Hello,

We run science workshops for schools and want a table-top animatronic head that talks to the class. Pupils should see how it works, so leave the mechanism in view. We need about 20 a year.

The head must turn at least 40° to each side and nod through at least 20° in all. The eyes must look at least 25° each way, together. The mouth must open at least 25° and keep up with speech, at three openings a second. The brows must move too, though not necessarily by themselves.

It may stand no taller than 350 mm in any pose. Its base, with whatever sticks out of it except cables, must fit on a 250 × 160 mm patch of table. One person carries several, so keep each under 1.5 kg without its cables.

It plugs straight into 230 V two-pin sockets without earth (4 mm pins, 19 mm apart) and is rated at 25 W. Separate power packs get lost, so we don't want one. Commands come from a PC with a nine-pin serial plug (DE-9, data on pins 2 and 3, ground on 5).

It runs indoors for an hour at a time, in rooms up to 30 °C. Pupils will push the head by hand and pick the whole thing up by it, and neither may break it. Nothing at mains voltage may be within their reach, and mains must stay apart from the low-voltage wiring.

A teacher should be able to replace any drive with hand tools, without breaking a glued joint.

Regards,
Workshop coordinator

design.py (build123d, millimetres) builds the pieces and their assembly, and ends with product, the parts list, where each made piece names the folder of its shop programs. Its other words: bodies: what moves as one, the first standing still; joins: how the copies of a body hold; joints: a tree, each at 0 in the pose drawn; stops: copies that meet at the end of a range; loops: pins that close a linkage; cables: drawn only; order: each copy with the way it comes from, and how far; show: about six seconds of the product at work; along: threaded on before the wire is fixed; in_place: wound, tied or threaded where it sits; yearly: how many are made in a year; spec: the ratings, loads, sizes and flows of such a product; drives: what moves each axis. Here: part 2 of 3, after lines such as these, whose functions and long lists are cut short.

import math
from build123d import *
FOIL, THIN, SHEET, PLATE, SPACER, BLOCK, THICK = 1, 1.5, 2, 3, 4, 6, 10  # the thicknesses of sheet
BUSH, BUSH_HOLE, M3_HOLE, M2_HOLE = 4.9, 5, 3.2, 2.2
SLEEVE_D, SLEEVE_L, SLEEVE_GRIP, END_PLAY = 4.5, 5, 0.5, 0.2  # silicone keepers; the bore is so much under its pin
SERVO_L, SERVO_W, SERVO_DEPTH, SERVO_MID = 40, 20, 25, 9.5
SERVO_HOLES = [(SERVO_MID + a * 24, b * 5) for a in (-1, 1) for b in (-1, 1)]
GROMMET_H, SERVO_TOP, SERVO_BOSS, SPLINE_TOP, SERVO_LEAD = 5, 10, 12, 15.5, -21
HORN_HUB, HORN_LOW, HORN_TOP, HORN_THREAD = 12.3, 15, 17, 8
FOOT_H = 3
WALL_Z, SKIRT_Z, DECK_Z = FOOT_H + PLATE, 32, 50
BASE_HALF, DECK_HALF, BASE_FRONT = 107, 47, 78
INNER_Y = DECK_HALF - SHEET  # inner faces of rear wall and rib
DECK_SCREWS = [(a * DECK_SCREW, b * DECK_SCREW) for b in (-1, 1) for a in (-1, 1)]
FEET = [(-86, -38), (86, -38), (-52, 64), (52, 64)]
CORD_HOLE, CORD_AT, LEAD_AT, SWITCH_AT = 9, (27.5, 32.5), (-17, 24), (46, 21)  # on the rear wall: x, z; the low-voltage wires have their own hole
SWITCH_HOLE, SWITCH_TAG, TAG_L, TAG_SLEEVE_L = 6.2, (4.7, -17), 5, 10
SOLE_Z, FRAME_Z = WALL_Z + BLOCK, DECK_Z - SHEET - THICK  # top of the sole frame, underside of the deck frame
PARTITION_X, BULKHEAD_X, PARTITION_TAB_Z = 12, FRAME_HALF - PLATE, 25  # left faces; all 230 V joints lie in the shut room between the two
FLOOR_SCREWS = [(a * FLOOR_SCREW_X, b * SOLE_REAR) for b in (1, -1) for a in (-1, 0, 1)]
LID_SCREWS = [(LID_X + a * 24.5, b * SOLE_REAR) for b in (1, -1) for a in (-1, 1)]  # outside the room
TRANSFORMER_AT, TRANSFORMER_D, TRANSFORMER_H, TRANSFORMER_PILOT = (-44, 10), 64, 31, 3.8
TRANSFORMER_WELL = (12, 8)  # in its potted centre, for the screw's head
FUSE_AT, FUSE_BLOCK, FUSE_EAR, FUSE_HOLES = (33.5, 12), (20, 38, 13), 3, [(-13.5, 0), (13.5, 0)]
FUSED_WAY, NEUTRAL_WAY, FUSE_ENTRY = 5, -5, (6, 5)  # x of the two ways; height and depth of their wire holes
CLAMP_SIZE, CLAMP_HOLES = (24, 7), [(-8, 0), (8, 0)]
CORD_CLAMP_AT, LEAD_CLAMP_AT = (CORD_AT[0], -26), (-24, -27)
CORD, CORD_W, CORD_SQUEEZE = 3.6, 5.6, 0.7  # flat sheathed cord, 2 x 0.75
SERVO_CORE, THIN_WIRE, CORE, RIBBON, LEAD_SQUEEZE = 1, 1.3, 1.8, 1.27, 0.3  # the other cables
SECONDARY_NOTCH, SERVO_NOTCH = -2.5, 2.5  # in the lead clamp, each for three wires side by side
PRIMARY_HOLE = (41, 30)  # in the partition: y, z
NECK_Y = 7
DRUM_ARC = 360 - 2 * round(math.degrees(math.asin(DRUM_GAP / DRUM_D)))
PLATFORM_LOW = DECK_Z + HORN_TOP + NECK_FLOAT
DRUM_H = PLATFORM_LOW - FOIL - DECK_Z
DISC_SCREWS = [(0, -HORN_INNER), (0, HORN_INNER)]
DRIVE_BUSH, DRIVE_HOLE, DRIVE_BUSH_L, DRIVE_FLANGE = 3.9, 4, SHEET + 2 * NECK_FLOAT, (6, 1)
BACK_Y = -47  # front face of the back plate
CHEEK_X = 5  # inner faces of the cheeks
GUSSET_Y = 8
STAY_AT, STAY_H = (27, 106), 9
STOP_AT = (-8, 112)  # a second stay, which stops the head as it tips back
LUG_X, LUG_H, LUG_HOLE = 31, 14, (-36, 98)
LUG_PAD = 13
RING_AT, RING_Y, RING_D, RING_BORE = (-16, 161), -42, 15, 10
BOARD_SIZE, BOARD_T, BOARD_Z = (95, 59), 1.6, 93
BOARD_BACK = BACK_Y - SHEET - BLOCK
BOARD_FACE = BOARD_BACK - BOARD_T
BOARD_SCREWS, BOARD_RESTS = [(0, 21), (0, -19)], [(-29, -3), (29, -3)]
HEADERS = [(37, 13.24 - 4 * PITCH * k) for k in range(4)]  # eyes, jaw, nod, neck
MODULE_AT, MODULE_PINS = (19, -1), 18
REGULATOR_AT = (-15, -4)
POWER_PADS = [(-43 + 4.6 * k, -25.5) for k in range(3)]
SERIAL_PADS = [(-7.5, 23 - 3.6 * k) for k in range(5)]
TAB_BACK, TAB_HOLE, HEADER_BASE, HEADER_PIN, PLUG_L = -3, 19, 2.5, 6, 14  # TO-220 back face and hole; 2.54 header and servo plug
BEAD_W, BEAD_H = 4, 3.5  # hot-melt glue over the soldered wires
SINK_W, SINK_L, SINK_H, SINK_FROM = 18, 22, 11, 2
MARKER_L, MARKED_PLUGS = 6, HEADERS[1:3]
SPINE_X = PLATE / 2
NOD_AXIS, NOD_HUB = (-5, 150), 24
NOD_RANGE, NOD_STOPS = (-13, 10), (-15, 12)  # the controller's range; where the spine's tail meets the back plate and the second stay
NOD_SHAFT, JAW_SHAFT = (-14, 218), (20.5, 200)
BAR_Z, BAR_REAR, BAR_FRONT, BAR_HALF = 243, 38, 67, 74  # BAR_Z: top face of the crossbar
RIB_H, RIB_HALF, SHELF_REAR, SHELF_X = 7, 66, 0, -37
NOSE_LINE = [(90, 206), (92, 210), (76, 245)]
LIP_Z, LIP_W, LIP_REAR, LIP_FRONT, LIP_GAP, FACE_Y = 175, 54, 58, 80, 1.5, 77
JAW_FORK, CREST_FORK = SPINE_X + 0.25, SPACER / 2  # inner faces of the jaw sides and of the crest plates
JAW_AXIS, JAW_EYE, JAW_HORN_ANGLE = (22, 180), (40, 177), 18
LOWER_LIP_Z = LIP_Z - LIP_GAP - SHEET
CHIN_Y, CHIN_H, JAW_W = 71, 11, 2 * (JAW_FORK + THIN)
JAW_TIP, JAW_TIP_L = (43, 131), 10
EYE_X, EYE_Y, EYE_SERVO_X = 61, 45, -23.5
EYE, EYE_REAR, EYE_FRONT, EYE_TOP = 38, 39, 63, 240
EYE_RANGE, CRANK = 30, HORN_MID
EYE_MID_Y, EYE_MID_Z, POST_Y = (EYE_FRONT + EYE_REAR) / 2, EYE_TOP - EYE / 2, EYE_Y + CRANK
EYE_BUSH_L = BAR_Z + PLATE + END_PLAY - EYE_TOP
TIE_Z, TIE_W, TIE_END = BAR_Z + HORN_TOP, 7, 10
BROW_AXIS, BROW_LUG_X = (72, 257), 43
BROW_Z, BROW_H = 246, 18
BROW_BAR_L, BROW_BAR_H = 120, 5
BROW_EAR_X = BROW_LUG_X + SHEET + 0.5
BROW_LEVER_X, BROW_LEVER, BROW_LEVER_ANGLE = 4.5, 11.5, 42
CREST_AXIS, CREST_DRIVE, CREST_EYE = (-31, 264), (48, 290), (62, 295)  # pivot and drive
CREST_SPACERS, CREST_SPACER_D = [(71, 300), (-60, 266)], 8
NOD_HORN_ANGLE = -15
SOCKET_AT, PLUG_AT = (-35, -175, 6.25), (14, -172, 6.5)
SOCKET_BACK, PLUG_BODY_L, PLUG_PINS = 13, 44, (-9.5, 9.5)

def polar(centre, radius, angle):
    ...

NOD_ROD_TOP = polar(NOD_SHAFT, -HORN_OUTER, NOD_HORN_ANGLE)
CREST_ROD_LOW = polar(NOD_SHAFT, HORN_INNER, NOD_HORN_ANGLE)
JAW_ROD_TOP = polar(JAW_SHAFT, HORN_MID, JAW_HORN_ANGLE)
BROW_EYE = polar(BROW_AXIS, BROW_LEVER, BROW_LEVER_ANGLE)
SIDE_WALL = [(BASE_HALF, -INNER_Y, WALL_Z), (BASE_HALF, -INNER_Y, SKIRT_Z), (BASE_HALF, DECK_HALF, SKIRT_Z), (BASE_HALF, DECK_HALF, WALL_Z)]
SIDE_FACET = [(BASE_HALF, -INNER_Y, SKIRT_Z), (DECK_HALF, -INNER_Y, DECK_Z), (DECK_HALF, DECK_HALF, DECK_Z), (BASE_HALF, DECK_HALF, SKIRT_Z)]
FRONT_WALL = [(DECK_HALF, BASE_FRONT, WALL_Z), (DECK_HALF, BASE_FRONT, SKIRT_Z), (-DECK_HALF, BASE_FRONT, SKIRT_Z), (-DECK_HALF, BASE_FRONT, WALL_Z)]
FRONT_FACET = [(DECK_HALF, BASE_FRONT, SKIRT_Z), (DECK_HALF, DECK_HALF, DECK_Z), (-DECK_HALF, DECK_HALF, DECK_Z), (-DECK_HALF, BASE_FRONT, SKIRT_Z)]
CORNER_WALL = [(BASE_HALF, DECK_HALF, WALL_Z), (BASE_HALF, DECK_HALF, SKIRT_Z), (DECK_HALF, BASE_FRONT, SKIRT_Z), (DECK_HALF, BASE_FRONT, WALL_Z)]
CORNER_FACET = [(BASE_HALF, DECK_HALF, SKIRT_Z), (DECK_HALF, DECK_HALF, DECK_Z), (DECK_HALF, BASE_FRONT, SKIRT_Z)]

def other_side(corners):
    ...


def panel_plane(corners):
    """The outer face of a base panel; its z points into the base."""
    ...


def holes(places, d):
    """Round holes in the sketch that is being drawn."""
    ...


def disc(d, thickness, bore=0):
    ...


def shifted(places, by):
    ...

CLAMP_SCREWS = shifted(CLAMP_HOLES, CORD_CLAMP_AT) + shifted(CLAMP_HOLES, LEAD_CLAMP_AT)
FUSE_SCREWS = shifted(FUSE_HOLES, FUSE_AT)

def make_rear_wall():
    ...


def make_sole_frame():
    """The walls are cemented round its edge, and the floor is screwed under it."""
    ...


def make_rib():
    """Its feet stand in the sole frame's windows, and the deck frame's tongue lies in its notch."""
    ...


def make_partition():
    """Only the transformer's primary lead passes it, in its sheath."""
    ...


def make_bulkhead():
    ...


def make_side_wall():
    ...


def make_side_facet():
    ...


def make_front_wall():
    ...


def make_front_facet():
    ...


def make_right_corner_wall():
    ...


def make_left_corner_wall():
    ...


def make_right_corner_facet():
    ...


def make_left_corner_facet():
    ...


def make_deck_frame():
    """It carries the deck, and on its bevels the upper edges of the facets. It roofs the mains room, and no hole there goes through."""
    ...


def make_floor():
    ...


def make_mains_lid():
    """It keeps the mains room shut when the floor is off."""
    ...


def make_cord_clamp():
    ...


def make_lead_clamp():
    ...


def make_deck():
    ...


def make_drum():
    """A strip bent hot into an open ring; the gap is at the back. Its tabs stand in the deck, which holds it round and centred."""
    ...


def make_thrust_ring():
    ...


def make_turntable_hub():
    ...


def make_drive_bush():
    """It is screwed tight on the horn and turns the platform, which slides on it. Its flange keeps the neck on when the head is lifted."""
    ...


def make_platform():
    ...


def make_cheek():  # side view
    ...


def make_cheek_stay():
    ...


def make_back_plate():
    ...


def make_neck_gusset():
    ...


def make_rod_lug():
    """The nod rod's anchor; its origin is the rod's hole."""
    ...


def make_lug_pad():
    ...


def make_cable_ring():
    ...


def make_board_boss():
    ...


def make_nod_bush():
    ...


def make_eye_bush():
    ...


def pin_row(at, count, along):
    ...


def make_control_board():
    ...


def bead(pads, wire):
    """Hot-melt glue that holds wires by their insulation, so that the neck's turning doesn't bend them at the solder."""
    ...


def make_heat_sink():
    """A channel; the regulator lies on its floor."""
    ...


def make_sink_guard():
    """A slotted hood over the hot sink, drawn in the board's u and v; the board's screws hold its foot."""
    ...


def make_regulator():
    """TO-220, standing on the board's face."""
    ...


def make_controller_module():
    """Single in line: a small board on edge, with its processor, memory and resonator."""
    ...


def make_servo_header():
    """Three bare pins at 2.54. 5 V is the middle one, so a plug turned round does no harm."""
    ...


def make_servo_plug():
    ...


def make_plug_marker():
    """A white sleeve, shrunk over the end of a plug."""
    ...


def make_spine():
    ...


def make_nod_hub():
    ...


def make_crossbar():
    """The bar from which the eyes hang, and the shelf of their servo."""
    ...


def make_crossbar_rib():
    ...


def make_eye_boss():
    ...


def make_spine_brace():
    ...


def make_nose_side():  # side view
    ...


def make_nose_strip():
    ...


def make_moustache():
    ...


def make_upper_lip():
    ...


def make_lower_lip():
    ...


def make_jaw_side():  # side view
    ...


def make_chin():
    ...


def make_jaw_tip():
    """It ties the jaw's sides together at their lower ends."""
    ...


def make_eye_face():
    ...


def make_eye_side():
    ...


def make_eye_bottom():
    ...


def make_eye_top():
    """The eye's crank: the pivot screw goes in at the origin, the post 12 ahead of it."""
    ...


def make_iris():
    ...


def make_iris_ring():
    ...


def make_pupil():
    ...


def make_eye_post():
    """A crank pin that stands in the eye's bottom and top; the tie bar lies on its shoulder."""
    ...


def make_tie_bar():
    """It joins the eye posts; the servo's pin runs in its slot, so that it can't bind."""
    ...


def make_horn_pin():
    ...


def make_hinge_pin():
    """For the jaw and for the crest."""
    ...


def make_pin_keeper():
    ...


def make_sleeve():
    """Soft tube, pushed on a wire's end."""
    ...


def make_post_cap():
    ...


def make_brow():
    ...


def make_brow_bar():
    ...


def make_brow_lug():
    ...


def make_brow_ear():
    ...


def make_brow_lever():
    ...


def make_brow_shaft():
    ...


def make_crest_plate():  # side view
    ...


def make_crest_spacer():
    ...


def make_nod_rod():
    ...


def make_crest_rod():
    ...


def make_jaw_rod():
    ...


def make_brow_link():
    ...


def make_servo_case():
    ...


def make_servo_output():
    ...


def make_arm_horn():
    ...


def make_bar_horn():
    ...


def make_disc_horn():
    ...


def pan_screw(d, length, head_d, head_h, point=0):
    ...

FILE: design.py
def make_deck_screw():
    with BuildPart() as screw:
        with BuildSketch(Plane.XZ):
            Polygon((0, -8), (0.1, -8), (1.25, -5), (1.25, -1.25), (2.5, 0), (0, 0), align=None)
        revolve(axis=Axis.Z)
        with BuildSketch():
            Rectangle(2.6, 0.6)
            Rectangle(0.6, 2.6)
        extrude(amount=-0.9, mode=Mode.SUBTRACT)
    return screw.part


def nut(d, flats, height, collar=0):
    with BuildPart() as part:
        with BuildSketch():
            RegularPolygon(flats / 2, 6, major_radius=False)
        extrude(amount=height)
        if collar:
            with BuildSketch(Plane.XY.offset(height)):
                Circle(flats / 2 - 0.2)
            extrude(amount=collar)
        Hole(d / 2)
    return part.part


def make_foot():
    with BuildPart() as foot:
        Cone(4.2, 5, FOOT_H, align=(Align.CENTER, Align.CENTER, Align.MAX))
    return foot.part


def make_transformer():
    """A taped toroid with a potted centre; z = 0 is the face that is screwed on."""
    with BuildPart() as part:
        Cylinder(TRANSFORMER_D / 2, TRANSFORMER_H, align=(Align.CENTER, Align.CENTER, Align.MIN))
        fillet(part.edges().filter_by(GeomType.CIRCLE), 7)
        with Locations((0, 0, TRANSFORMER_H)):
            CounterBoreHole(2.6, TRANSFORMER_WELL[0] / 2, TRANSFORMER_WELL[1])
    return part.part


def make_fuse_holder():
    """A terminal block of two ways, one through a 5 x 20 fuse in a pull-out carrier. It is fixed by two ears, beside its body."""
    low = (Align.CENTER, Align.CENTER, Align.MIN)
    with BuildPart() as part:
        Box(*FUSE_BLOCK, align=low)
        with BuildSketch():
            SlotCenterPoint((0, 0), FUSE_HOLES[1], 7)
            add(holes(FUSE_HOLES, M3_HOLE), mode=Mode.SUBTRACT)
        extrude(amount=FUSE_EAR)
        with Locations((FUSED_WAY, 0, FUSE_BLOCK[2])):  # the carrier
            Box(8, 25, 10, align=low)
        with Locations((0, 0, FUSE_BLOCK[2])):  # wells of the terminal screws
            with GridLocations(FUSED_WAY - NEUTRAL_WAY, FUSE_BLOCK[1] - 7, 2, 2):
                Hole(2, 3)
        for side in (-1, 1):
            with BuildSketch(Plane.XZ.offset(side * FUSE_BLOCK[1] / 2)):
                add(holes([(x, FUSE_ENTRY[0]) for x in (FUSED_WAY, NEUTRAL_WAY)], 3))
            extrude(amount=-side * FUSE_ENTRY[1], mode=Mode.SUBTRACT)
    return part.part


def make_tag_sleeve():
    """Shrunk over a tag of the switch and over its wire's insulation."""
    with BuildPart() as part:
        with BuildSketch():
            Circle(1.7)
            Rectangle(2, 0.8, mode=Mode.SUBTRACT)
        extrude(amount=TAG_SLEEVE_L)
        with Locations((0, 0, TAG_SLEEVE_L)):
            Hole(CORE / 2, TAG_SLEEVE_L - TAG_L)
    return part.part


def make_switch():
    """Miniature toggle; z = 0 is the outer face of the wall."""
    with BuildPart() as part:
        with Locations((0, 0, -SHEET)):
            Box(8, 13, 10, align=(Align.CENTER, Align.CENTER, Align.MAX))
            Cylinder(3, 8, align=(Align.CENTER, Align.CENTER, Align.MIN))
        with Locations(*[(0, side * SWITCH_TAG[0], SWITCH_TAG[1]) for side in (-1, 1)]):
            Box(2, 0.8, TAG_L, align=(Align.CENTER, Align.CENTER, Align.MIN))
        with Locations(Location((0, 0, 4), (8, 0, 0))):
            Cone(1.2, 1.5, 9, align=(Align.CENTER, Align.CENTER, Align.MIN))
            with Locations((0, 0, 9)):
                Sphere(1.55)
    return part.part


def make_grommet():
    with BuildPart() as part:
        with BuildSketch(Plane.XZ):
            Polygon((3.7, -1), (5.3, -1), (5.3, 0), (CORD_HOLE / 2, 0), (CORD_HOLE / 2, SHEET), (5.3, SHEET), (5.3, SHEET + 1), (3.7, SHEET + 1), align=None)
        revolve(axis=Axis.Z)
    return part.part


def make_cord_grommet():
    """Its skin fits the flat cord closely, as this hole leads into the mains room."""
    with BuildPart() as part:
        add(make_grommet())
        with BuildSketch():
            Circle(4)
            SlotOverall(CORD_W + 0.1, CORD + 0.1, mode=Mode.SUBTRACT)
        extrude(amount=1)
    return part.part


def cable_tie(bore):
    with BuildPart() as part:
        with BuildSketch():
            Circle(bore / 2 + 0.9)
            with Locations((bore / 2 + 2, 0)):
                Rectangle(3.6, 3.6)
            Circle(bore / 2, mode=Mode.SUBTRACT)
        extrude(amount=1.25, both=True)
    return part.part


def d_section(width, height):
    """The outline of a D-subminiature shell, wide side up."""
    with BuildSketch(mode=Mode.PRIVATE) as shape:
        Trapezoid(width + 0.8, height, 80, rotation=180)
        fillet(shape.vertices(), 2.2)
    return shape.sketch


def make_socket_shell():
    """DE-9 female: flange 30.8 x 12.5, holes 25 apart."""
    with BuildPart() as shell:
        with BuildSketch():
            RectangleRounded(30.8, 12.5, 1)
            add(holes([(-12.5, 0), (12.5, 0)], 3.1), mode=Mode.SUBTRACT)
        extrude(amount=0.8)
        with BuildSketch():
            add(d_section(16.3, 7.9))
        extrude(amount=6.5)
        with BuildSketch():
            add(d_section(15.3, 6.9))
        extrude(amount=6.5, mode=Mode.SUBTRACT)
    return shell.part


def make_socket_body():
    with BuildPart() as body:
        with BuildSketch():
            Rectangle(30.8, 12.5)
            add(holes([(-12.5, 0), (12.5, 0)], 3.1), mode=Mode.SUBTRACT)
        extrude(amount=-4)
        with BuildSketch():
            Rectangle(17, 12.5)
        extrude(amount=-SOCKET_BACK)
        with BuildSketch():
            add(d_section(15.3, 6.9))
        extrude(amount=6.8)
        with BuildSketch(Plane.XY.offset(6.8)):
            add(holes([(2.77 * (k - 2), 1.42) for k in range(5)] + [(2.77 * (k - 1.5), -1.42) for k in range(4)], 1.3))
        extrude(amount=-5, mode=Mode.SUBTRACT)
    return body.part


def make_plug_body():
    """A flat two-pin plug; the cord leaves toward +x."""
    with BuildPart() as body:
        for x, width, height in ((0, 29, 13), (17, 29, 13), (33, 14, 9)):
            with BuildSketch(Plane.YZ.offset(x)):
                a, b = width / 2, height / 2
                Polygon((a, -2), (a, 2), (a - b + 2, b), (b - a - 2, b), (-a, 2), (-a, -2), (b - a - 2, -b), (a - b + 2, -b), align=None)
        loft(ruled=True)
        with BuildSketch(Plane.YZ.offset(33)):
            Ellipse(4.2, 3)
        extrude(amount=PLUG_BODY_L - 33)
        for x in (34.5, 38, 41.5):  # ribs of the strain relief
            with BuildSketch(Plane.YZ.offset(x)):
                Ellipse(5.6, 4.1)
            extrude(amount=2)
        with Locations(*[(0, y, 0) for y in PLUG_PINS]):
            add(make_plug_pin(), mode=Mode.SUBTRACT)
    return body.part


def make_plug_pin():
    """4 across, 19 long, 19 apart."""
    with BuildPart() as pin:
        with BuildSketch(Plane.YZ.offset(-19)):
            Circle(2)
        extrude(amount=25)
        fillet(pin.edges().sort_by(Axis.X)[0], 1.5)
        with BuildSketch(Plane.YZ.offset(4)):  # the collar that anchors it in the moulding
            Circle(2.6)
        extrude(amount=2)
    return pin.part


# ================================================================ places
def level(z, x=0, y=0):
    """For a piece drawn in plan; z is its underside."""
    return Location((x, y, z))


def fore_aft(x, at=(0, 0)):
    """For a piece drawn in the side view; x is its left face."""
    return Plane((x, *at), x_dir=(0, 1, 0), z_dir=(1, 0, 0)).location


def across(y, at=(0, 0)):
    """For a piece drawn in the rear view; y is its front face."""
    return Plane((at[0], y, at[1]), x_dir=(1, 0, 0), z_dir=(0, -1, 0)).location


def along_rod(start, end):
    way = Vector(0, end[0] - start[0], end[1] - start[1])
    return Plane((0, *start), x_dir=(1, 0, 0), z_dir=Vector(1, 0, 0).cross(way)).location


def pair(inner, thickness):
    """The left faces of two plates that stand to each side of the middle."""
    return -inner - thickness, inner


FLIP = Rot(180, 0, 0)
NECK_SERVO = level(DECK_Z, 0, NECK_Y) * Rot(0, 0, -90)
NOD_SERVO = fore_aft(SPINE_X, NOD_SHAFT) * Rot(0, 0, 90)
JAW_SERVO = fore_aft(SPINE_X, JAW_SHAFT)
EYE_SERVO = level(BAR_Z, EYE_SERVO_X, EYE_Y) * Rot(0, 0, -90)
SERVOS = [(NECK_SERVO, SHEET), (NOD_SERVO, PLATE), (JAW_SERVO, PLATE), (EYE_SERVO, SHEET)]  # with the thickness of what each sits on
HORNS = [NECK_SERVO, fore_aft(SPINE_X, NOD_SHAFT) * Rot(0, 0, NOD_HORN_ANGLE), JAW_SERVO * Rot(0, 0, JAW_HORN_ANGLE), EYE_SERVO * Rot(0, 0, 180)]
ON_BOARD = across(BOARD_FACE, (0, BOARD_Z))
REGULATOR = ON_BOARD * Pos(*REGULATOR_AT)
SINK_SCREW = REGULATOR * Pos(0, TAB_BACK, TAB_HOLE) * Rot(-90, 0, 0)
OTHER_SIDE = Pos(0, SHEET, 0) * Rot(0, 0, 180)  # takes a side panel from right to left
EYES = (-EYE_X, EYE_X)
SOCKET = across(SOCKET_AT[1], (SOCKET_AT[0], SOCKET_AT[2]))
HORN_SLEEVE_X = SPINE_X + HORN_TOP + END_PLAY
CREST_SLEEVE_X = -CREST_FORK - SHEET - END_PLAY - SLEEVE_L
HINGES = [(JAW_AXIS, JAW_W / 2 + END_PLAY), (CREST_AXIS, CREST_FORK + SHEET + END_PLAY)]  # with the x of each pin's head
BROW_SHAFT_X = BROW_EAR_X + SHEET + END_PLAY
SWITCH = across(-DECK_HALF, SWITCH_AT)
FUSE_HOLDER = level(FRAME_Z, *FUSE_AT) * FLIP
DRIVE_BUSH_TOP = DECK_Z + HORN_TOP + DRIVE_BUSH_L + DRIVE_FLANGE[1]
NOSE_WAY = Vector(0, *NOSE_LINE[2]) - Vector(0, *NOSE_LINE[1])
NOSE = Plane(Vector(0, *NOSE_LINE[1]) + NOSE_WAY / 2, x_dir=(-1, 0, 0), z_dir=Vector(-1, 0, 0).cross(NOSE_WAY)).location
HANK_AT, HANK_RADII, HANK_Z, HANK_TIES = (120, -105), (35, 53), 5.5, (180, 225)  # the coiled mains cord


def round_hank(angle, out=0, up=0):
    return HANK_AT[0] + (HANK_RADII[0] + out) * math.cos(math.radians(angle)), HANK_AT[1] + (HANK_RADII[1] + out) * math.sin(math.radians(angle)), HANK_Z + up


CORD_TIES = [Plane(round_hank(a), x_dir=(0, 0, 1), z_dir=Vector(round_hank(a + 1)) - Vector(round_hank(a - 1))).location for a in HANK_TIES]
BUNDLE_WAY = (1, -0.3, -0.9)
BUNDLE_TIE = Plane((7, -60, 143), x_dir=(0.9, 0, 1), z_dir=BUNDLE_WAY).location
WIRE_TIES = [(Plane(at, z_dir=way).location, way) for at, way in (((3, -72, 10), (-0.4, -0.5, -1)), ((-50, -70, 24), (-0.7, 0.1, 1)), ((-52, -66, 66), (1, 0, 0.9)))]

if __name__ == "__main__":
    side_wall, side_facet, tag_sleeve, plug_marker = make_side_wall(), make_side_facet(), make_tag_sleeve(), make_plug_marker()
    drive_bush, cheek_stay, hinge_pin, pin_keeper = make_drive_bush(), make_cheek_stay(), make_hinge_pin(), make_pin_keeper()
    cheek, board_boss, nod_hub, nose_side, jaw_side = make_cheek(), make_board_boss(), make_nod_hub(), make_nose_side(), make_jaw_side()
    eye_boss, eye_bush, eye_face, eye_side, eye_top, eye_bottom = make_eye_boss(), make_eye_bush(), make_eye_face(), make_eye_side(), make_eye_top(), make_eye_bottom()
    iris, iris_ring, pupil, eye_post, post_cap, sleeve = make_iris(), make_iris_ring(), make_pupil(), make_eye_post(), make_post_cap(), make_sleeve()
    brow, brow_lug, brow_ear, crest_plate, crest_spacer = make_brow(), make_brow_lug(), make_brow_ear(), make_crest_plate(), make_crest_spacer()
    servo_case, servo_output, arm_horn, header, servo_plug = make_servo_case(), make_servo_output(), make_arm_horn(), make_servo_header(), make_servo_plug()
    servo_screw, servo_nut, horn_screw = pan_screw(2, 16, 4, 1.6), nut(2, 4, 1.6), pan_screw(3, 8, 5.6, 2.4)
    short_screw, tapping_screw, eye_screw = (pan_screw(2.9, length, 5.5, 2.4, 2.3) for length in (9.5, 13, 16))
    disc_screw, disc_nut = pan_screw(2, 10, 4, 1.6), nut(2, 4, 1.6)
    washer, deck_screw, foot, plug_pin, tie, cord_tie = disc(7, 0.5, M3_HOLE), make_deck_screw(), make_foot(), make_plug_pin(), cable_tie(2.9), cable_tie(9)

    assembly = Compound(children=[
        across(-INNER_Y) * make_rear_wall(),  # Rear wall-1
        across(DECK_HALF) * make_rib(),  # Rib-1
        *[turn * panel_plane(SIDE_WALL).location * side_wall for turn in (Location(), OTHER_SIDE)],  # Side wall
        *[turn * panel_plane(SIDE_FACET).location * side_facet for turn in (Location(), OTHER_SIDE)],  # Side facet
        panel_plane(FRONT_WALL).location * make_front_wall(),  # Front wall-1
        panel_plane(FRONT_FACET).location * make_front_facet(),  # Front facet-1
        panel_plane(CORNER_WALL).location * make_right_corner_wall(),  # Right corner wall-1
        panel_plane(other_side(CORNER_WALL)).location * make_left_corner_wall(),  # Left corner wall-1
        panel_plane(CORNER_FACET).location * make_right_corner_facet(),  # Right corner facet-1
        panel_plane(other_side(CORNER_FACET)).location * make_left_corner_facet(),  # Left corner facet-1
        level(WALL_Z) * make_sole_frame(),  # Sole frame-1
        fore_aft(PARTITION_X) * make_partition(),  # Partition-1
        fore_aft(BULKHEAD_X) * make_bulkhead(),  # Bulkhead-1
        level(FRAME_Z) * make_deck_frame(),  # Deck frame-1
        level(FOOT_H) * make_floor(),  # Floor-1
        *[level(FOOT_H, *at) * FLIP * short_screw for at in FLOOR_SCREWS],  # Floor screw
        level(FOOT_H) * make_mains_lid(),  # Mains lid-1
        *[level(FOOT_H, *at) * FLIP * short_screw for at in LID_SCREWS],  # Lid screw
        *[level(FOOT_H, *at) * foot for at in FEET],  # Foot
        level(FRAME_Z, *TRANSFORMER_AT) * FLIP * make_transformer(),  # Transformer-1
        level(FRAME_Z - TRANSFORMER_H + TRANSFORMER_WELL[1], *TRANSFORMER_AT) * FLIP * pan_screw(4.8, 32, 9.1, 4, 3.8),  # Transformer screw-1
        FUSE_HOLDER * make_fuse_holder(),  # Fuse holder-1
        *[level(FRAME_Z - FUSE_EAR, *at) * FLIP * short_screw for at in FUSE_SCREWS],  # Holder screw
        across(CORD_CLAMP_AT[1] + THICK / 2, (CORD_CLAMP_AT[0], FRAME_Z)) * make_cord_clamp(),  # Cord clamp-1
        across(LEAD_CLAMP_AT[1] + THICK / 2, (LEAD_CLAMP_AT[0], FRAME_Z)) * make_lead_clamp(),  # Lead clamp-1
        *[level(FRAME_Z - CLAMP_SIZE[1], *at) * FLIP * tapping_screw for at in CLAMP_SCREWS],  # Tapping screw
        across(-INNER_Y, LEAD_AT) * make_grommet(),  # Grommet-1
        across(-INNER_Y, CORD_AT) * make_cord_grommet(),  # Cord grommet-1
        SWITCH * make_switch(),  # Mains switch-1
        *[SWITCH * Pos(0, side * SWITCH_TAG[0], SWITCH_TAG[1] + TAG_L) * FLIP * tag_sleeve for side in (-1, 1)],  # Tag sleeve
        SWITCH * disc(11, 0.6, SWITCH_HOLE),  # Switch washer-1
        across(-DECK_HALF - 0.6, SWITCH_AT) * nut(6, 8, 1.6),  # Switch nut-1
        level(DECK_Z - SHEET) * make_deck(),  # Deck-1
        *[level(DECK_Z, *at) * deck_screw for at in DECK_SCREWS],  # Deck screw
        level(DECK_Z, 0, NECK_Y) * Rot(0, 0, 90 - DRUM_ARC / 2) * make_drum(),  # Drum-1
        level(DECK_Z + DRUM_H, 0, NECK_Y) * make_thrust_ring(),  # Thrust ring-1
        *[place * servo_case for place, _ in SERVOS],  # Servo case
        *[place * servo_output for place in HORNS],  # Servo output
        *[place * Pos(*at, GROMMET_H) * servo_screw for place, _ in SERVOS for at in SERVO_HOLES],  # Servo screw
        *[place * Pos(*at, -seat) * FLIP * Rot(0, 0, 30) * servo_nut for place, seat in SERVOS for at in SERVO_HOLES],  # Servo nut
        HORNS[0] * make_disc_horn(),  # Disc horn-1
        HORNS[1] * make_bar_horn(),  # Bar horn-1
        *[place * arm_horn for place in HORNS[2:]],  # Arm horn
        *[place * Pos(0, 0, HORN_TOP) * horn_screw for place in HORNS],  # Horn screw
        level(PLATFORM_LOW - PLATE, 0, NECK_Y) * make_turntable_hub(),  # Turntable hub-1
        level(PLATFORM_LOW) * make_platform(),  # Platform-1
        *[level(DRIVE_BUSH_TOP, *at) * FLIP * drive_bush for at in shifted(DISC_SCREWS, (0, NECK_Y))],  # Drive bush
        *[level(DRIVE_BUSH_TOP, *at) * disc_screw for at in shifted(DISC_SCREWS, (0, NECK_Y))],  # Disc screw
        *[level(DECK_Z + HORN_LOW, *at) * FLIP * disc_nut for at in shifted(DISC_SCREWS, (0, NECK_Y))],  # Disc nut
        *[fore_aft(x) * cheek for x in pair(CHEEK_X, SHEET)],  # Cheek
        *[across(y + PLATE / 2, (0, z)) * cheek_stay for y, z in (STAY_AT, STOP_AT)],  # Cheek stay
        across(BACK_Y) * make_back_plate(),  # Back plate-1
        across(GUSSET_Y + SHEET / 2) * make_neck_gusset(),  # Neck gusset-1
        fore_aft(LUG_X, LUG_HOLE) * make_rod_lug(),  # Rod lug-1
        across(BACK_Y + SHEET, (LUG_X - LUG_PAD / 2, LUG_HOLE[1])) * make_lug_pad(),  # Lug pad-1
        across(RING_Y, RING_AT) * make_cable_ring(),  # Cable ring-1
        *[across(BACK_Y - SHEET, at) * board_boss for at in shifted(BOARD_SCREWS + BOARD_RESTS, (0, BOARD_Z))],  # Board boss
        across(BOARD_BACK, (0, BOARD_Z)) * make_control_board(),  # Control board-1
        *[ON_BOARD * Pos(*at, SPACER) * tapping_screw for at in BOARD_SCREWS],  # Board screw
        ON_BOARD * bead(SERIAL_PADS, RIBBON),  # Ribbon strain relief-1
        ON_BOARD * bead(POWER_PADS, THIN_WIRE),  # Supply strain relief-1
        REGULATOR * make_regulator(),  # Regulator-1
        REGULATOR * Pos(0, TAB_BACK - FOIL, SINK_FROM) * Rot(-90, 0, 0) * make_heat_sink(),  # Heat sink-1
        ON_BOARD * make_sink_guard(),  # Sink guard-1
        SINK_SCREW * Pos(0, 0, 1.3) * pan_screw(3, 6, 5.6, 2.4),  # Sink screw-1
        SINK_SCREW * Pos(0, 0, -FOIL) * FLIP * nut(3, 5.5, 2.4),  # Sink nut-1
        ON_BOARD * Pos(*MODULE_AT) * make_controller_module(),  # Controller module-1
        *[ON_BOARD * Pos(*at) * header for at in HEADERS],  # Servo header
        *[ON_BOARD * Pos(*at, HEADER_BASE) * servo_plug for at in HEADERS],  # Servo plug
        *[ON_BOARD * Pos(*at, HEADER_BASE + PLUG_L - MARKER_L) * plug_marker for at in MARKED_PLUGS],  # Plug marker
        fore_aft(-CHEEK_X, NOD_AXIS) * make_nod_bush(),  # Nod bush-1
        *[fore_aft(x, NOD_AXIS) * washer for x in pair(CHEEK_X + SHEET, 0.5)],  # Washer
        fore_aft(CHEEK_X + SHEET + 0.5, NOD_AXIS) * pan_screw(3, 20, 5.6, 2.4),  # Nod screw-1
        fore_aft(-CHEEK_X - SHEET - 0.5, NOD_AXIS) * FLIP * nut(3, 5.5, 2.4, 1.6),  # Nod nut-1
        fore_aft(-SPINE_X) * make_spine(),  # Spine-1
        *[fore_aft(x, NOD_AXIS) * nod_hub for x in pair(SPINE_X, PLATE)],  # Nod hub
        level(BAR_Z - SHEET) * make_crossbar(),  # Crossbar-1
        across(BAR_FRONT, (0, BAR_Z)) * make_crossbar_rib(),  # Crossbar rib-1
        across(SHELF_REAR) * make_spine_brace(),  # Spine brace-1
        *[fore_aft(x) * nose_side for x in pair(SPINE_X, SHEET)],  # Nose side
        NOSE * make_nose_strip(),  # Nose strip-1
        level(LIP_Z, 0, LIP_REAR) * make_upper_lip(),  # Upper lip-1
        across(FACE_Y + SHEET, (0, LIP_Z + SHEET)) * make_moustache(),  # Moustache-1
        *[fore_aft(x, at) * FLIP * hinge_pin for at, x in HINGES],  # Hinge pin
        *[fore_aft(-x, at) * FLIP * pin_keeper for at, x in HINGES],  # Pin keeper
        *[fore_aft(x) * jaw_side for x in pair(JAW_FORK, THIN)],  # Jaw side
        level(LOWER_LIP_Z, 0, (LIP_FRONT + LIP_REAR) / 2) * make_lower_lip(),  # Lower lip-1
        across(CHIN_Y + SHEET, (0, LOWER_LIP_Z - CHIN_H / 2)) * make_chin(),  # Chin-1
        level(JAW_TIP[1] - THIN, 0, JAW_TIP[0]) * make_jaw_tip(),  # Jaw tip-1
        *[level(BAR_Z, x, EYE_Y) * eye_boss for x in EYES],  # Eye boss
        *[level(EYE_TOP + EYE_BUSH_L, x, EYE_Y) * FLIP * eye_bush for x in EYES],  # Eye bush
        *[level(EYE_TOP + EYE_BUSH_L, x, EYE_Y) * washer for x in EYES],  # Washer
        *[level(EYE_TOP + EYE_BUSH_L + 0.5, x, EYE_Y) * eye_screw for x in EYES],  # Eye screw
        *[level(EYE_TOP - BLOCK, x, EYE_Y) * eye_top for x in EYES],  # Eye top
        *[level(EYE_TOP - EYE, x, EYE_MID_Y) * eye_bottom for x in EYES],  # Eye bottom
        *[fore_aft(x + side, (EYE_MID_Y, EYE_MID_Z)) * eye_side for x in EYES for side in pair(EYE / 2 - FOIL, FOIL)],  # Eye side
        *[across(y, (x, EYE_MID_Z)) * eye_face for x in EYES for y in (EYE_REAR + FOIL, EYE_FRONT)],  # Eye face
        *[across(EYE_FRONT + FOIL, (x, EYE_MID_Z)) * iris for x in EYES],  # Iris
        *[across(EYE_FRONT + 2 * FOIL, (x, EYE_MID_Z)) * iris_ring for x in EYES],  # Iris ring
        *[across(EYE_FRONT + 2 * FOIL, (x, EYE_MID_Z)) * pupil for x in EYES],  # Pupil
        *[level(EYE_TOP - EYE, x, POST_Y) * eye_post for x in EYES],  # Eye post
        level(TIE_Z, 0, POST_Y) * make_tie_bar(),  # Tie bar-1
        *[level(TIE_Z + SHEET + END_PLAY, x, POST_Y) * post_cap for x in EYES],  # Post cap
        level(BAR_Z + HORN_LOW, EYE_SERVO_X, POST_Y) * make_horn_pin(),  # Horn pin-1
        *[fore_aft(x, BROW_AXIS) * brow_lug for x in pair(BROW_LUG_X, SHEET)],  # Brow lug
        fore_aft(BROW_SHAFT_X, BROW_AXIS) * FLIP * make_brow_shaft(),  # Brow shaft-1
        across(FACE_Y, (0, BROW_Z + BROW_H - BROW_BAR_H / 2)) * make_brow_bar(),  # Brow bar-1
        *[fore_aft(x, BROW_AXIS) * brow_ear for x in pair(BROW_EAR_X, SHEET)],  # Brow ear
        fore_aft(BROW_LEVER_X, BROW_AXIS) * make_brow_lever(),  # Brow lever-1
        *[place * brow for place in (across(FACE_Y, (0, BROW_Z)) * Rot(0, 180, 0), across(FACE_Y + SHEET, (0, BROW_Z)))],  # Brow
        *[fore_aft(x) * crest_plate for x in pair(CREST_FORK, SHEET)],  # Crest plate
        *[fore_aft(-CREST_FORK, at) * crest_spacer for at in CREST_SPACERS],  # Crest spacer
        along_rod(NOD_ROD_TOP, LUG_HOLE) * make_nod_rod(),  # Nod rod-1
        along_rod(CREST_ROD_LOW, CREST_DRIVE) * make_crest_rod(),  # Crest rod-1
        along_rod(JAW_ROD_TOP, JAW_EYE) * make_jaw_rod(),  # Jaw rod-1
        along_rod(BROW_EYE, CREST_EYE) * make_brow_link(),  # Brow link-1
        *[fore_aft(HORN_SLEEVE_X, at) * sleeve for at in (NOD_ROD_TOP, CREST_ROD_LOW, JAW_ROD_TOP)],  # Sleeve
        fore_aft(LUG_X + SHEET + END_PLAY, LUG_HOLE) * sleeve,  # Sleeve-4
        fore_aft(BROW_LEVER_X - END_PLAY - SLEEVE_L, BROW_EYE) * sleeve,  # Sleeve-5
        level(TIE_Z + SHEET + END_PLAY, EYE_SERVO_X, POST_Y) * sleeve,  # Sleeve-6
        fore_aft(CREST_SLEEVE_X, CREST_DRIVE) * sleeve,  # Sleeve-7
        fore_aft(CREST_SLEEVE_X, CREST_EYE) * sleeve,  # Sleeve-8
        fore_aft(-BROW_SHAFT_X, BROW_AXIS) * FLIP * sleeve,  # Sleeve-9
        SOCKET * make_socket_shell(),  # Socket shell-1
        SOCKET * make_socket_body(),  # Socket body-1
        Pos(*PLUG_AT) * make_plug_body(),  # Plug body-1
        *[Pos(*PLUG_AT) * Pos(0, y, 0) * plug_pin for y in PLUG_PINS],  # Plug pin
        *[place * tie for place, _ in WIRE_TIES],  # Wire tie
        BUNDLE_TIE * cable_tie(4.7),  # Lead tie-1
        *[place * cord_tie for place in CORD_TIES],  # Cord tie
    ])


# ================================================================ product
def copies(name, *numbers):
    return [f"{name}-{n}" for n in numbers]


def four(name, k):
    """The k-th set of four copies."""
    return copies(name, *range(4 * k - 3, 4 * k + 1))


def one_of(*names):
    return [f"{name}-1" for name in names]


def two_of(*names):
    return [f"{name}-{n}" for name in names for n in (1, 2)]


def made(material, finish, *names):
    return {name: {"folder": name.lower().replace(" ", "_"), "material": material, "finish": finish} for name in names}


def glued(copy, *others):
    return [[copy, other, "glue"] for other in others]


def put(what, way, travel):
    return {"put": [what] if isinstance(what, str) else what, "from": list(way), "travel": travel}


def group(name, steps, way, travel):
    return [{"group": name, "steps": steps}, put("@" + name, way, travel)]


def first(*what):
    return {"put": list(what)}


def side_hinge(name, on, moves, x, at, **more):
    return {"name": name, "type": "hinge", "on": on, "moves": moves, "at": [x, *at], "axis": [1, 0, 0], **more}


def upright_hinge(name, on, moves, at, **more):
    return {"name": name, "type": "hinge", "on": on, "moves": moves, "at": list(at), "axis": [0, 0, 1], **more}


UP, DOWN, RIGHT, LEFT, FRONT, REAR = (0, 0, 1), (0, 0, -1), (1, 0, 0), (-1, 0, 0), (0, 1, 0), (0, -1, 0)


def eye_copies(n):
    return [f"{name}-{n}" for name in ("Eye top", "Eye bottom", "Iris", "Iris ring", "Pupil", "Eye post", "Eye bush", "Eye screw", "Post cap")] + [
        f"Washer-{n + 2}", *copies("Eye side", 2 * n - 1, 2 * n), *copies("Eye face", 2 * n - 1, 2 * n)]


def eye_joins(n):
    skins = copies("Eye side", 2 * n - 1, 2 * n) + copies("Eye face", 2 * n - 1, 2 * n)
    return [*glued(f"Eye top-{n}", f"Eye post-{n}", *skins), *glued(f"Eye bottom-{n}", f"Eye post-{n}", *skins), *glued(f"Iris-{n}", skins[3], f"Iris ring-{n}", f"Pupil-{n}"),
            [f"Post cap-{n}", f"Eye post-{n}", "press"]]


def eye_steps(n):
    box = [first(f"Eye top-{n}"), put(f"Eye side-{2 * n - 1}", LEFT, 5), put(f"Eye side-{2 * n}", RIGHT, 5), put(f"Eye bottom-{n}", DOWN, 5),
           put(f"Eye face-{2 * n - 1}", REAR, 5), put(f"Eye face-{2 * n}", FRONT, 5), put(f"Iris-{n}", FRONT, 5), put(f"Iris ring-{n}", FRONT, 5),
           put(f"Pupil-{n}", FRONT, 5), put(f"Eye post-{n}", UP, 42)]
    return [*group(f"eye {n}", box, DOWN, 40), put(f"Eye bush-{n}", UP, 10), put(f"Washer-{n + 2}", UP, 5), put(f"Eye screw-{n}", UP, 20)]


def servo_steps(n, way):
    back = tuple(-v for v in way)
    return [put([f"Servo case-{n}", f"Servo output-{n}"], way, 40), put(four("Servo screw", n), way, 20), put(four("Servo nut", n), back, 12)]


def lead(d, finish, *points):
    """A cable through (body, place) points; where no direction is given it runs from the point before to the one after."""
    places = [Vector(p[1]) for p in points]
    ways = [Vector(p[2]) if len(p) > 2 else (places[min(k + 1, len(places) - 1)] - places[k]).normalized() + (places[k] - places[max(k - 1, 0)]).normalized()
            if 0 < k < len(points) - 1 else places[min(k + 1, len(places) - 1)] - places[max(k - 1, 0)] for k, p in enumerate(points)]
    return {"d": d, "finish": finish, "through": [[p[0], [round(v, 2) for v in at], [round(v, 3) for v in way.normalized()]] for p, at, way in zip(points, places, ways)]}


def outlet(servo):
    return tuple((servo * Pos(SERVO_MID - SERVO_L / 2 - 0.35, 0, SERVO_LEAD)).position)


def on_board(at, height=0):
    return tuple((ON_BOARD * Pos(*at, height)).position)


def on_transformer(angle, z):
    return *polar(TRANSFORMER_AT, TRANSFORMER_D / 2, angle), z


def terminal(way, side):
    """Into a wire hole of the fuse holder, from the rear (-1) or the front (1)."""
    return [("base", (FUSE_AT[0] + way, FUSE_AT[1] + side * (FUSE_BLOCK[1] / 2 - depth), FRAME_Z - FUSE_ENTRY[0]), (0, -side, 0)) for depth in (0, FUSE_ENTRY[1])]


def switch_tag(side):
    """Through the sleeve, onto the lower (-1) or upper (1) tag of the switch."""
    return [("base", tuple((SWITCH * Pos(0, side * SWITCH_TAG[0], SWITCH_TAG[1] - out)).position), REAR) for out in (TAG_SLEEVE_L - TAG_L, 0)]


def reverse(points):
    return [(body, at, tuple(-v for v in way)) for body, at, way in reversed(points)]


def through_lead_clamp(x, d):
    return [("base", (LEAD_CLAMP_AT[0] + x, LEAD_CLAMP_AT[1] + side * THICK / 2, FRAME_Z - d / 2), REAR) for side in (1, -1)]


def through_grommet(dx, dz, way, hole=LEAD_AT):
    ends = [("base", (hole[0] + dx, y, hole[1] + dz), way) for y in (-INNER_Y, -DECK_HALF - 2)]
    return ends if way == REAR else ends[::-1]


def servo_lead(k, *points, flat=()):
    """Pulse, 5 V and ground, lying together from a servo to its plug on the k-th header; at the points in flat they lie side by side."""
    route = lead(SERVO_CORE, None, *points, ("neck", on_board(HEADERS[k], HEADER_BASE + PLUG_L), FRONT))["through"]
    frames, side = [], Vector(UP)
    for body, at, way in reversed(route[:-1]):
        side -= Vector(way) * side.dot(Vector(way))
        frames.insert(0, Plane(at, x_dir=side.normalized(), z_dir=way))
        side = frames[0].x_dir

    def core(n):
        for point, frame in zip(points, frames):
            at = frame.origin + Vector((n - 1) * SERVO_CORE, 0, 0) if point in flat else frame.from_local_coords(polar((0, 0), 0.58 * SERVO_CORE, 120 * n - 30))
            yield point[0], tuple(at), tuple(frame.z_dir)

    return [lead(SERVO_CORE, finish, *core(n), *[("neck", on_board(pin, HEADER_BASE + height), FRONT) for height in (PLUG_L, HEADER_PIN)])
            for n, finish, pin in zip(range(3), ("white plastic", "dark red plastic", "black plastic"), pin_row(HEADERS[k], 3, (0, -1)))]

def head_lead(k, start, bend):
    """From a head servo through the ring and the tie, and round to its header."""
    dx, dz = polar((0, 0), 1.25, 90 + 120 * k)
    z = BOARD_Z + HEADERS[k][1]
    return servo_lead(k, *start, ("neck", (RING_AT[0] + 1.6 * dx, RING_Y - 1, RING_AT[1] + 1.6 * dz), (0.3, -1, -0.3)),
                ("neck", tuple((BUNDLE_TIE * Pos(dx, dz)).position), BUNDLE_WAY), *[("neck", p) for p in bend],
                ("neck", (HEADERS[k][0] + 9, BOARD_FACE - 27, z)))


def secondary_wire(k):
    dx, dz = polar((0, 0), 0.8, 90 + 120 * k)
    ties = [("base", tuple((place * Pos(dx, dz)).position), way) for place, way in WIRE_TIES]
    return lead(THIN_WIRE, "white plastic", ("base", on_transformer(3 * k - 46, 30), (-0.2, -0.6, 1)), *through_lead_clamp(SECONDARY_NOTCH + (k - 1) * THIN_WIRE, THIN_WIRE),
                *through_grommet(*[(-2.7, 0.9), (-1.8, 2.1), (-0.5, 2.7)][k], REAR), ("base", (-4 + k, -60, 23 + k)), ties[0], ("base", (-20, -76 + dz, 4 + dx)), ties[1],
                ("neck", *ties[2][1:]), ("neck", (POWER_PADS[k][0] - 3, BOARD_FACE - 11 - k, 69)), *[("neck", on_board(POWER_PADS[k], height), FRONT) for height in (BEAD_H, 0)])


def coil(centre, radii, start, turns, z, rise):
    """Points round a hank of cable on the table, eight to a turn; each turn lies a little beside and above the last."""
    steps = round(8 * abs(turns))
    return [(centre[0] + (radii[0] - 2.2 * (k / 8 % 3)) * math.cos(a) + 3 * math.sin(k / 5), centre[1] + (radii[1] - 2.2 * (k / 8 % 3)) * math.sin(a), z + rise * k / 8)
            for k in range(steps + 1) for a in [math.radians(start + math.copysign(45, turns) * k)]]


def hank():
    """Four turns of the cord, packed at the ties and spread on the far side."""
    packed, spread = [(1.9, -1.9), (-1.9, -1.9), (-1.9, 1.9), (1.9, 1.9)], [(3, -3.5), (-5, -1), (-11, 4), (1, 7)]
    points = []
    for k in range(31):
        angle = 270 + 45 * k
        points.append(round_hank(angle, *(packed if angle % 360 in HANK_TIES else spread)[k // 8]))
    return points + [round_hank(HANK_TIES[1], *packed[3])]


def ribbon_core(k):
    """The core of the serial ribbon, which stands on edge, for pin k + 1. Seen on the DE-9 socket's mating face, wide side up, pin 1 is on the right."""
    up, end_x = RIBBON * (4 - k), SOCKET_AT[0] + RIBBON * (2 - k)
    way = [(3, -74, 90), (33, -78, 34), (22, -92, 8), (-16, -124, 1), (-62, -146, 1), *coil((-99, -108), (44, 44), 270, -3.25, 1, 3), (-120, -66, 17), (-70, -78, 14), (-44, -112, 8)]
    return lead(RIBBON, "light grey plastic", *[("neck", on_board(SERIAL_PADS[k], height), REAR) for height in (0, BEAD_H)],
                ("neck", (1, BOARD_FACE - 15, 103 + up)), ("neck", (way[0][0], way[0][1], way[0][2] + up)),
                *[("base", (x, y, z + up)) for x, y, z in way[1:]], ("base", (end_x, SOCKET_AT[1] + SOCKET_BACK + 12, SOCKET_AT[2]), REAR),
                ("base", (end_x, SOCKET_AT[1] + SOCKET_BACK, SOCKET_AT[2]), REAR))


CORD_IN, CORD_END = [(CORD_CLAMP_AT[0], CORD_CLAMP_AT[1] + out, FRAME_Z - CORD / 2) for out in (-THICK / 2, THICK / 2 + 2)]
PRIMARY_IN, PRIMARY_END = [(x, *PRIMARY_HOLE) for x in (PARTITION_X, PARTITION_X + PLATE + 4)]
CLAMPED_LEAD = through_lead_clamp(SERVO_NOTCH, SERVO_CORE)
SERVO = {"bought": "standard hobby servo 40 x 20, 180 deg of travel, 5 V 0.7 A stalled, 0.35 N m"}
WHITE, GREY = "white plastic", "light grey plastic"
SERVO_TORQUE, SERVO_SPEED = 0.35, 300  # stalled, and without load; it bears a third of that torque for long
# Servo angle over joint angle: the least in the range, which sets the torque, and the most, which sets the speed.
NOD_RATIO, JAW_RATIO, DIRECT = (1.4, 2.45), (1.15, 1.36), (1, 1)

product = {
    "name": "Animatronic head",
    "yearly": 20,
    "pieces": {
        **made("ABS V0", WHITE, "Rear wall", "Rib", "Side wall", "Side facet", "Front wall", "Front facet", "Right corner wall", "Left corner wall", "Right corner facet",
               "Left corner facet", "Sole frame", "Partition", "Bulkhead", "Deck frame", "Floor", "Mains lid", "Cord clamp", "Lead clamp", "Deck"),
        **made("ABS", WHITE, "Drum", "Turntable hub", "Platform", "Cheek", "Cheek stay", "Back plate", "Neck gusset", "Rod lug", "Lug pad", "Cable ring", "Board boss", "Sink guard",
               "Spine", "Nod hub", "Crossbar", "Crossbar rib", "Spine brace", "Nose side", "Nose strip", "Upper lip", "Jaw side", "Lower lip", "Chin", "Jaw tip", "Eye boss",
               "Eye top", "Eye bottom", "Eye side", "Eye face", "Iris ring", "Tie bar", "Brow lug", "Brow bar", "Brow ear", "Brow lever", "Crest spacer"),
        **made("ABS", GREY, "Moustache", "Brow", "Crest plate", "Iris"),
        **made("ABS", "black plastic", "Pupil"),
        **made("acetal (POM)", WHITE, "Thrust ring"),
        **made("silicone", "white rubber", "Sleeve", "Post cap", "Pin keeper"),
        **made("brass C360", "brass", "Nod bush", "Eye bush", "Drive bush"),
        **made("aluminium 6061-T6", "aluminium", "Eye post"),
        **made("stainless spring steel 301", "stainless steel", "Nod rod", "Crest rod", "Jaw rod", "Brow link"),
        **made("stainless steel 304", "stainless steel", "Horn pin", "Hinge pin", "Brow shaft"),
        **made("aluminium 5052-H32", "black anodised aluminium", "Heat sink"),
        **made("FR4", "green", "Control board"),
        "Servo case": {**SERVO, "finish": "black plastic", "material": "ABS", "grams": 38},
        "Servo output": {**SERVO, "finish": WHITE, "material": "acetal (POM)", "grams": 2,
                         "threads": [{"male": False, "d": 3, "pitch": 0.5, "from": [0, 0, SPLINE_TOP], "to": [0, 0, SPLINE_TOP - HORN_THREAD]}]},
        "Disc horn": {"bought": "servo disc horn 24, 25-tooth spline", "finish": WHITE, "material": "PA6", "grams": 1.2},
        "Bar horn": {"bought": "servo horn with two arms, 25-tooth spline", "finish": WHITE, "material": "PA6", "grams": 0.8},
        "Arm horn": {"bought": "servo horn with one arm, 25-tooth spline", "finish": WHITE, "material": "PA6", "grams": 0.6},
        "Transformer": {"bought": "toroidal safety transformer 230 V to 12-0-12 V, 25 VA, class II, with potted centre, thermal fuse and sheathed primary lead",
                        "finish": "dark blue plastic", "material": "PET", "grams": 380},
        "Fuse holder": {"bought": "fused terminal block, 2 ways, with 5 x 20 fuse T200 mA 250 V in a pull-out carrier", "finish": "black plastic", "material": "PA6-GF30 V0", "grams": 15},
        "Tag sleeve": {"bought": "heat-shrink sleeve 4.8, 600 V", "finish": "black plastic", "material": "PVC", "grams": 0.1},
        "Plug marker": {"bought": "heat-shrink marker sleeve 9.5", "finish": WHITE, "material": "PVC", "grams": 0.1},
        "Mains switch": {"bought": "miniature toggle switch 250 V 3 A, class II: bush and lever behind reinforced insulation", "finish": "nickel", "material": "brass C360", "grams": 5,
                         "threads": [{"male": True, "d": 6, "pitch": 0.75, "from": [0, 0, 6], "to": [0, 0, -SHEET]}]},
        "Switch nut": {"bought": "panel nut M6 x 0.75", "finish": "nickel", "material": "brass C360", "grams": 0.4,
                       "threads": [{"male": False, "d": 6, "pitch": 0.75, "from": [0, 0, 0], "to": [0, 0, 1.6]}]},
        "Switch washer": {"bought": "panel washer 6.2 x 11", "finish": "nickel", "material": "mild steel S235", "grams": 0.3},
        "Grommet": {"bought": "rubber grommet for a 9 mm hole", "finish": "black rubber", "material": "rubber", "grams": 0.3},
        "Cord grommet": {"bought": "blind rubber grommet for a 9 mm hole, pierced for the flat cord", "finish": "black rubber", "material": "rubber", "grams": 0.4},
        "Regulator": {"bought": "LM2596T-5 step-down regulator 5 V 3 A, TO-220", "finish": "black plastic", "material": "copper", "grams": 2},
        "Controller module": {"bought": "BASIC microcontroller module, 18 pins in line, 5 V", "finish": "dark green plastic", "material": "FR4", "grams": 5},
        "Servo header": {"bought": "pin header 1 x 3, 2.54", "finish": "black plastic", "material": "PBT-GF30", "grams": 0.2},
        "Servo plug": {"bought": "keyed servo plug, 3 ways, 3 A", "finish": "black plastic", "material": "PA6", "grams": 0.4},
        "Socket shell": {"bought": "DE-9 socket with solder cups", "finish": "zinc steel", "material": "steel DC01", "grams": 3},
        "Socket body": {"bought": "DE-9 socket with solder cups", "finish": "black plastic", "material": "PBT-GF30", "grams": 5},
        "Plug body": {"bought": "two-pin mains plug 250 V 2.5 A, moulded on its cord", "finish": "black plastic", "material": "PVC", "grams": 15},
        "Plug pin": {"bought": "two-pin mains plug 250 V 2.5 A, moulded on its cord", "finish": "nickel", "material": "brass C360", "grams": 2},
        **{name: {"bought": "cable tie 2.5", "finish": "black plastic", "material": "PA6", "grams": 0.1} for name in ("Wire tie", "Lead tie", "Cord tie")},
        **{name: {"bought": "hot-melt glue", "finish": WHITE, "material": "TPE", "grams": 0.2} for name in ("Ribbon strain relief", "Supply strain relief")},
        "Foot": {"bought": "FOOT 10x3"},
        # Plain nuts get a drop of thread lock that is safe on ABS.
        **{name: {"bought": "TAPPING 2.9x13", "finish": "blackened steel"} for name in ("Tapping screw", "Board screw")},
        **{name: {"bought": "TAPPING 2.9x9.5", "finish": "blackened steel"} for name in ("Floor screw", "Lid screw", "Holder screw")},
        "Transformer screw": {"bought": "TAPPING 4.8x32"},
        "Eye screw": {"bought": "TAPPING 2.9x16"},
        "Disc screw": {"bought": "ISO7045 M2x10"},
        "Disc nut": {"bought": "ISO4032 M2"},
        "Deck screw": {"bought": "WOOD 2.5x8", "finish": "blackened steel"},
        "Servo screw": {"bought": "ISO7045 M2x16"},
        "Servo nut": {"bought": "ISO4032 M2"},
        "Horn screw": {"bought": "ISO7045 M3x8"},
        "Sink screw": {"bought": "ISO7045 M3x6"},
        "Sink nut": {"bought": "ISO4032 M3"},
        "Nod screw": {"bought": "ISO7045 M3x20"},
        "Nod nut": {"bought": "ISO10511 M3"},
        "Washer": {"bought": "ISO7089 M3"},
    },
    "bodies": {
        "base": ["Floor-1"],  # the thrust ring lies free between drum and platform, and is counted here
        "neck": [*one_of("Servo output", "Disc horn", "Horn screw", "Turntable hub", "Platform", "Back plate", "Neck gusset", "Rod lug", "Lug pad", "Cable ring",
                         "Control board", "Regulator", "Heat sink", "Sink guard", "Sink screw", "Sink nut", "Controller module", "Nod bush", "Nod screw", "Nod nut"),
                 *two_of("Drive bush", "Disc screw", "Disc nut", "Cheek", "Cheek stay", "Washer", "Board screw", "Plug marker"),
                 *four("Board boss", 1), *four("Servo header", 1), *four("Servo plug", 1), *one_of("Ribbon strain relief", "Supply strain relief"),
                 "Wire tie-3", "Lead tie-1"],  # the ties hang on the cables and only move with the neck
        "head": [*one_of("Spine", "Crossbar", "Crossbar rib", "Spine brace", "Nose strip", "Upper lip", "Moustache"),
                 *two_of("Nod hub", "Nose side", "Eye boss", "Brow lug"), *copies("Servo case", 2, 3, 4), *copies("Servo screw", *range(5, 17)), *copies("Servo nut", *range(5, 17))],
        "nod horn": ["Servo output-2", "Bar horn-1", "Horn screw-2"],
        "nod rod": ["Nod rod-1", "Sleeve-1", "Sleeve-4"],
        "crest rod": ["Crest rod-1", "Sleeve-2", "Sleeve-7"],
        "crest": [*two_of("Crest plate", "Crest spacer"), "Hinge pin-2", "Pin keeper-2"],
        "brow link": ["Brow link-1", "Sleeve-5", "Sleeve-8"],
        "brows": [*one_of("Brow bar", "Brow lever", "Brow shaft"), *two_of("Brow", "Brow ear"), "Sleeve-9"],
        "jaw horn": ["Servo output-3", "Arm horn-1", "Horn screw-3"],
        "jaw rod": ["Jaw rod-1", "Sleeve-3"],
        "jaw": [*two_of("Jaw side"), *one_of("Lower lip", "Chin", "Jaw tip", "Hinge pin", "Pin keeper")],
        "eye horn": ["Servo output-4", "Arm horn-2", "Horn screw-4", "Horn pin-1", "Sleeve-6"],
        "left eye": eye_copies(1),
        "right eye": eye_copies(2),
        "tie bar": ["Tie bar-1"],
    },
    "joins": [  # ABS to ABS is solvent cement, the eye posts are set in epoxy, and the feet are self-adhesive
        *glued("Sole frame-1", *two_of("Side wall"), *one_of("Rib", "Partition", "Bulkhead", "Rear wall", "Front wall", "Right corner wall", "Left corner wall")),
        *glued("Deck frame-1", *two_of("Side facet"), *one_of("Rib", "Partition", "Bulkhead", "Rear wall", "Front facet")),
        *glued("Rear wall-1", *two_of("Side wall", "Side facet"), *one_of("Partition", "Bulkhead")),
        *glued("Rib-1", *two_of("Side wall", "Side facet"), *one_of("Partition", "Bulkhead")),
        *glued("Side wall-1", "Side facet-1", "Right corner wall-1"),
        *glued("Side wall-2", "Side facet-2", "Left corner wall-1"),
        *glued("Front wall-1", *one_of("Front facet", "Right corner wall", "Left corner wall")),
        *glued("Right corner facet-1", "Side facet-1", "Front facet-1", "Right corner wall-1"),
        *glued("Left corner facet-1", "Side facet-2", "Front facet-1", "Left corner wall-1"),
        *glued("Floor-1", *four("Foot", 1)),
        *glued("Deck-1", "Drum-1"),
        *glued("Platform-1", *two_of("Cheek"), *one_of("Turntable hub", "Back plate", "Neck gusset")),
        *glued("Back plate-1", *two_of("Cheek"), *one_of("Rod lug", "Lug pad"), *four("Board boss", 1)),
        *glued("Cheek-1", *two_of("Cheek stay"), *one_of("Neck gusset", "Cable ring")),
        *glued("Cheek-2", *two_of("Cheek stay")),
        *glued("Lug pad-1", "Rod lug-1"),
        *[[copy, "Control board-1", "solder"] for copy in ("Regulator-1", "Controller module-1", *four("Servo header", 1))],
        *glued("Control board-1", "Ribbon strain relief-1", "Supply strain relief-1"),
        *[[f"Servo plug-{n}", f"Servo header-{n}", "press"] for n in range(1, 5)],  # sprung contacts that a hand unplugs
        *glued("Spine-1", *two_of("Nod hub", "Nose side"), *one_of("Crossbar", "Spine brace", "Nose strip", "Upper lip", "Moustache")),
        *glued("Crossbar-1", *one_of("Crossbar rib", "Spine brace"), *two_of("Eye boss", "Brow lug")),
        *glued("Crossbar rib-1", *two_of("Brow lug")),
        *glued("Upper lip-1", "Moustache-1"),
        *glued("Nose strip-1", *two_of("Nose side")),
        *glued("Lower lip-1", *two_of("Jaw side")),
        *glued("Chin-1", "Lower lip-1", *two_of("Jaw side")),
        *glued("Jaw tip-1", *two_of("Jaw side")),
        *eye_joins(1), *eye_joins(2),
        *glued("Brow bar-1", "Brow lever-1", *two_of("Brow", "Brow ear")),
        *glued("Brow-1", "Brow ear-1"), *glued("Brow-2", "Brow ear-2"),
        *glued("Crest plate-1", *two_of("Crest spacer")), *glued("Crest plate-2", *two_of("Crest spacer")),
        *[[f"Sleeve-{n + 1}", f"{wire}-1", "press"] for n, wire in enumerate(("Nod rod", "Crest rod", "Jaw rod", "Nod rod", "Brow link", "Horn pin", "Crest rod", "Brow link", "Brow shaft"))],
        *[[f"Pin keeper-{n}", f"Hinge pin-{n}", "press"] for n in (1, 2)],
        *[[f"Tag sleeve-{n}", "Mains switch-1", "press"] for n in (1, 2)],  # shrunk on
        *[[f"Plug marker-{n}", f"Servo plug-{n + 1}", "press"] for n in (1, 2)],  # shrunk on
    ],
    "joints": [
        upright_hinge("neck", "base", "neck", (0, NECK_Y, DECK_Z + SERVO_BOSS), range=[-45, 45]),
        side_hinge("nod", "neck", "head", 0, NOD_AXIS, range=list(NOD_RANGE)),
        side_hinge("nod servo", "head", "nod horn", SPINE_X + SERVO_TOP, NOD_SHAFT),
        side_hinge("nod rod", "nod horn", "nod rod", SPINE_X + HORN_LOW + 1, NOD_ROD_TOP),
        side_hinge("crest rod", "nod horn", "crest rod", SPINE_X + HORN_LOW + 1, CREST_ROD_LOW),
        side_hinge("crest", "head", "crest", 0, CREST_AXIS),
        side_hinge("brows", "head", "brows", 0, BROW_AXIS),  # -31 to 34 deg, with the nod
        side_hinge("brow link", "brows", "brow link", BROW_LEVER_X + 1, BROW_EYE),
        side_hinge("jaw", "head", "jaw", 0, JAW_AXIS, range=[-30, 0]),
        side_hinge("jaw servo", "head", "jaw horn", SPINE_X + SERVO_TOP, JAW_SHAFT),
        side_hinge("jaw rod", "jaw horn", "jaw rod", SPINE_X + HORN_LOW + 1, JAW_ROD_TOP),
        upright_hinge("eyes", "head", "eye horn", (EYE_SERVO_X, EYE_Y, BAR_Z + SERVO_TOP), range=[-EYE_RANGE, EYE_RANGE]),
        upright_hinge("left eye", "head", "left eye", (-EYE_X, EYE_Y, BAR_Z)),
        upright_hinge("right eye", "head", "right eye", (EYE_X, EYE_Y, BAR_Z)),
        upright_hinge("tie bar", "left eye", "tie bar", (-EYE_X, POST_Y, TIE_Z + 1)),
    ],
    "stops": [{"joint": "nod", "at": angle, "between": ["Spine-1", copy]} for angle, copy in zip(NOD_STOPS, ("Back plate-1", "Cheek stay-2"))],
    "loops": [
        {"between": ["nod rod", "neck"], "at": [LUG_X + 1, *LUG_HOLE], "axis": [1, 0, 0]},
        {"between": ["crest rod", "crest"], "at": [0, *CREST_DRIVE], "axis": [1, 0, 0]},
        {"between": ["brow link", "crest"], "at": [0, *CREST_EYE], "axis": [1, 0, 0]},
        {"between": ["jaw rod", "jaw"], "at": [0, *JAW_EYE], "axis": [1, 0, 0]},
        {"between": ["tie bar", "right eye"], "at": [EYE_X, POST_Y, TIE_Z + 1], "axis": [0, 0, 1]},
        {"between": ["tie bar", "eye horn"], "at": [EYE_SERVO_X, POST_Y, TIE_Z + 1], "axis": [0, 0, 1], "type": "slot", "along": [0, 1, 0]},
    ],
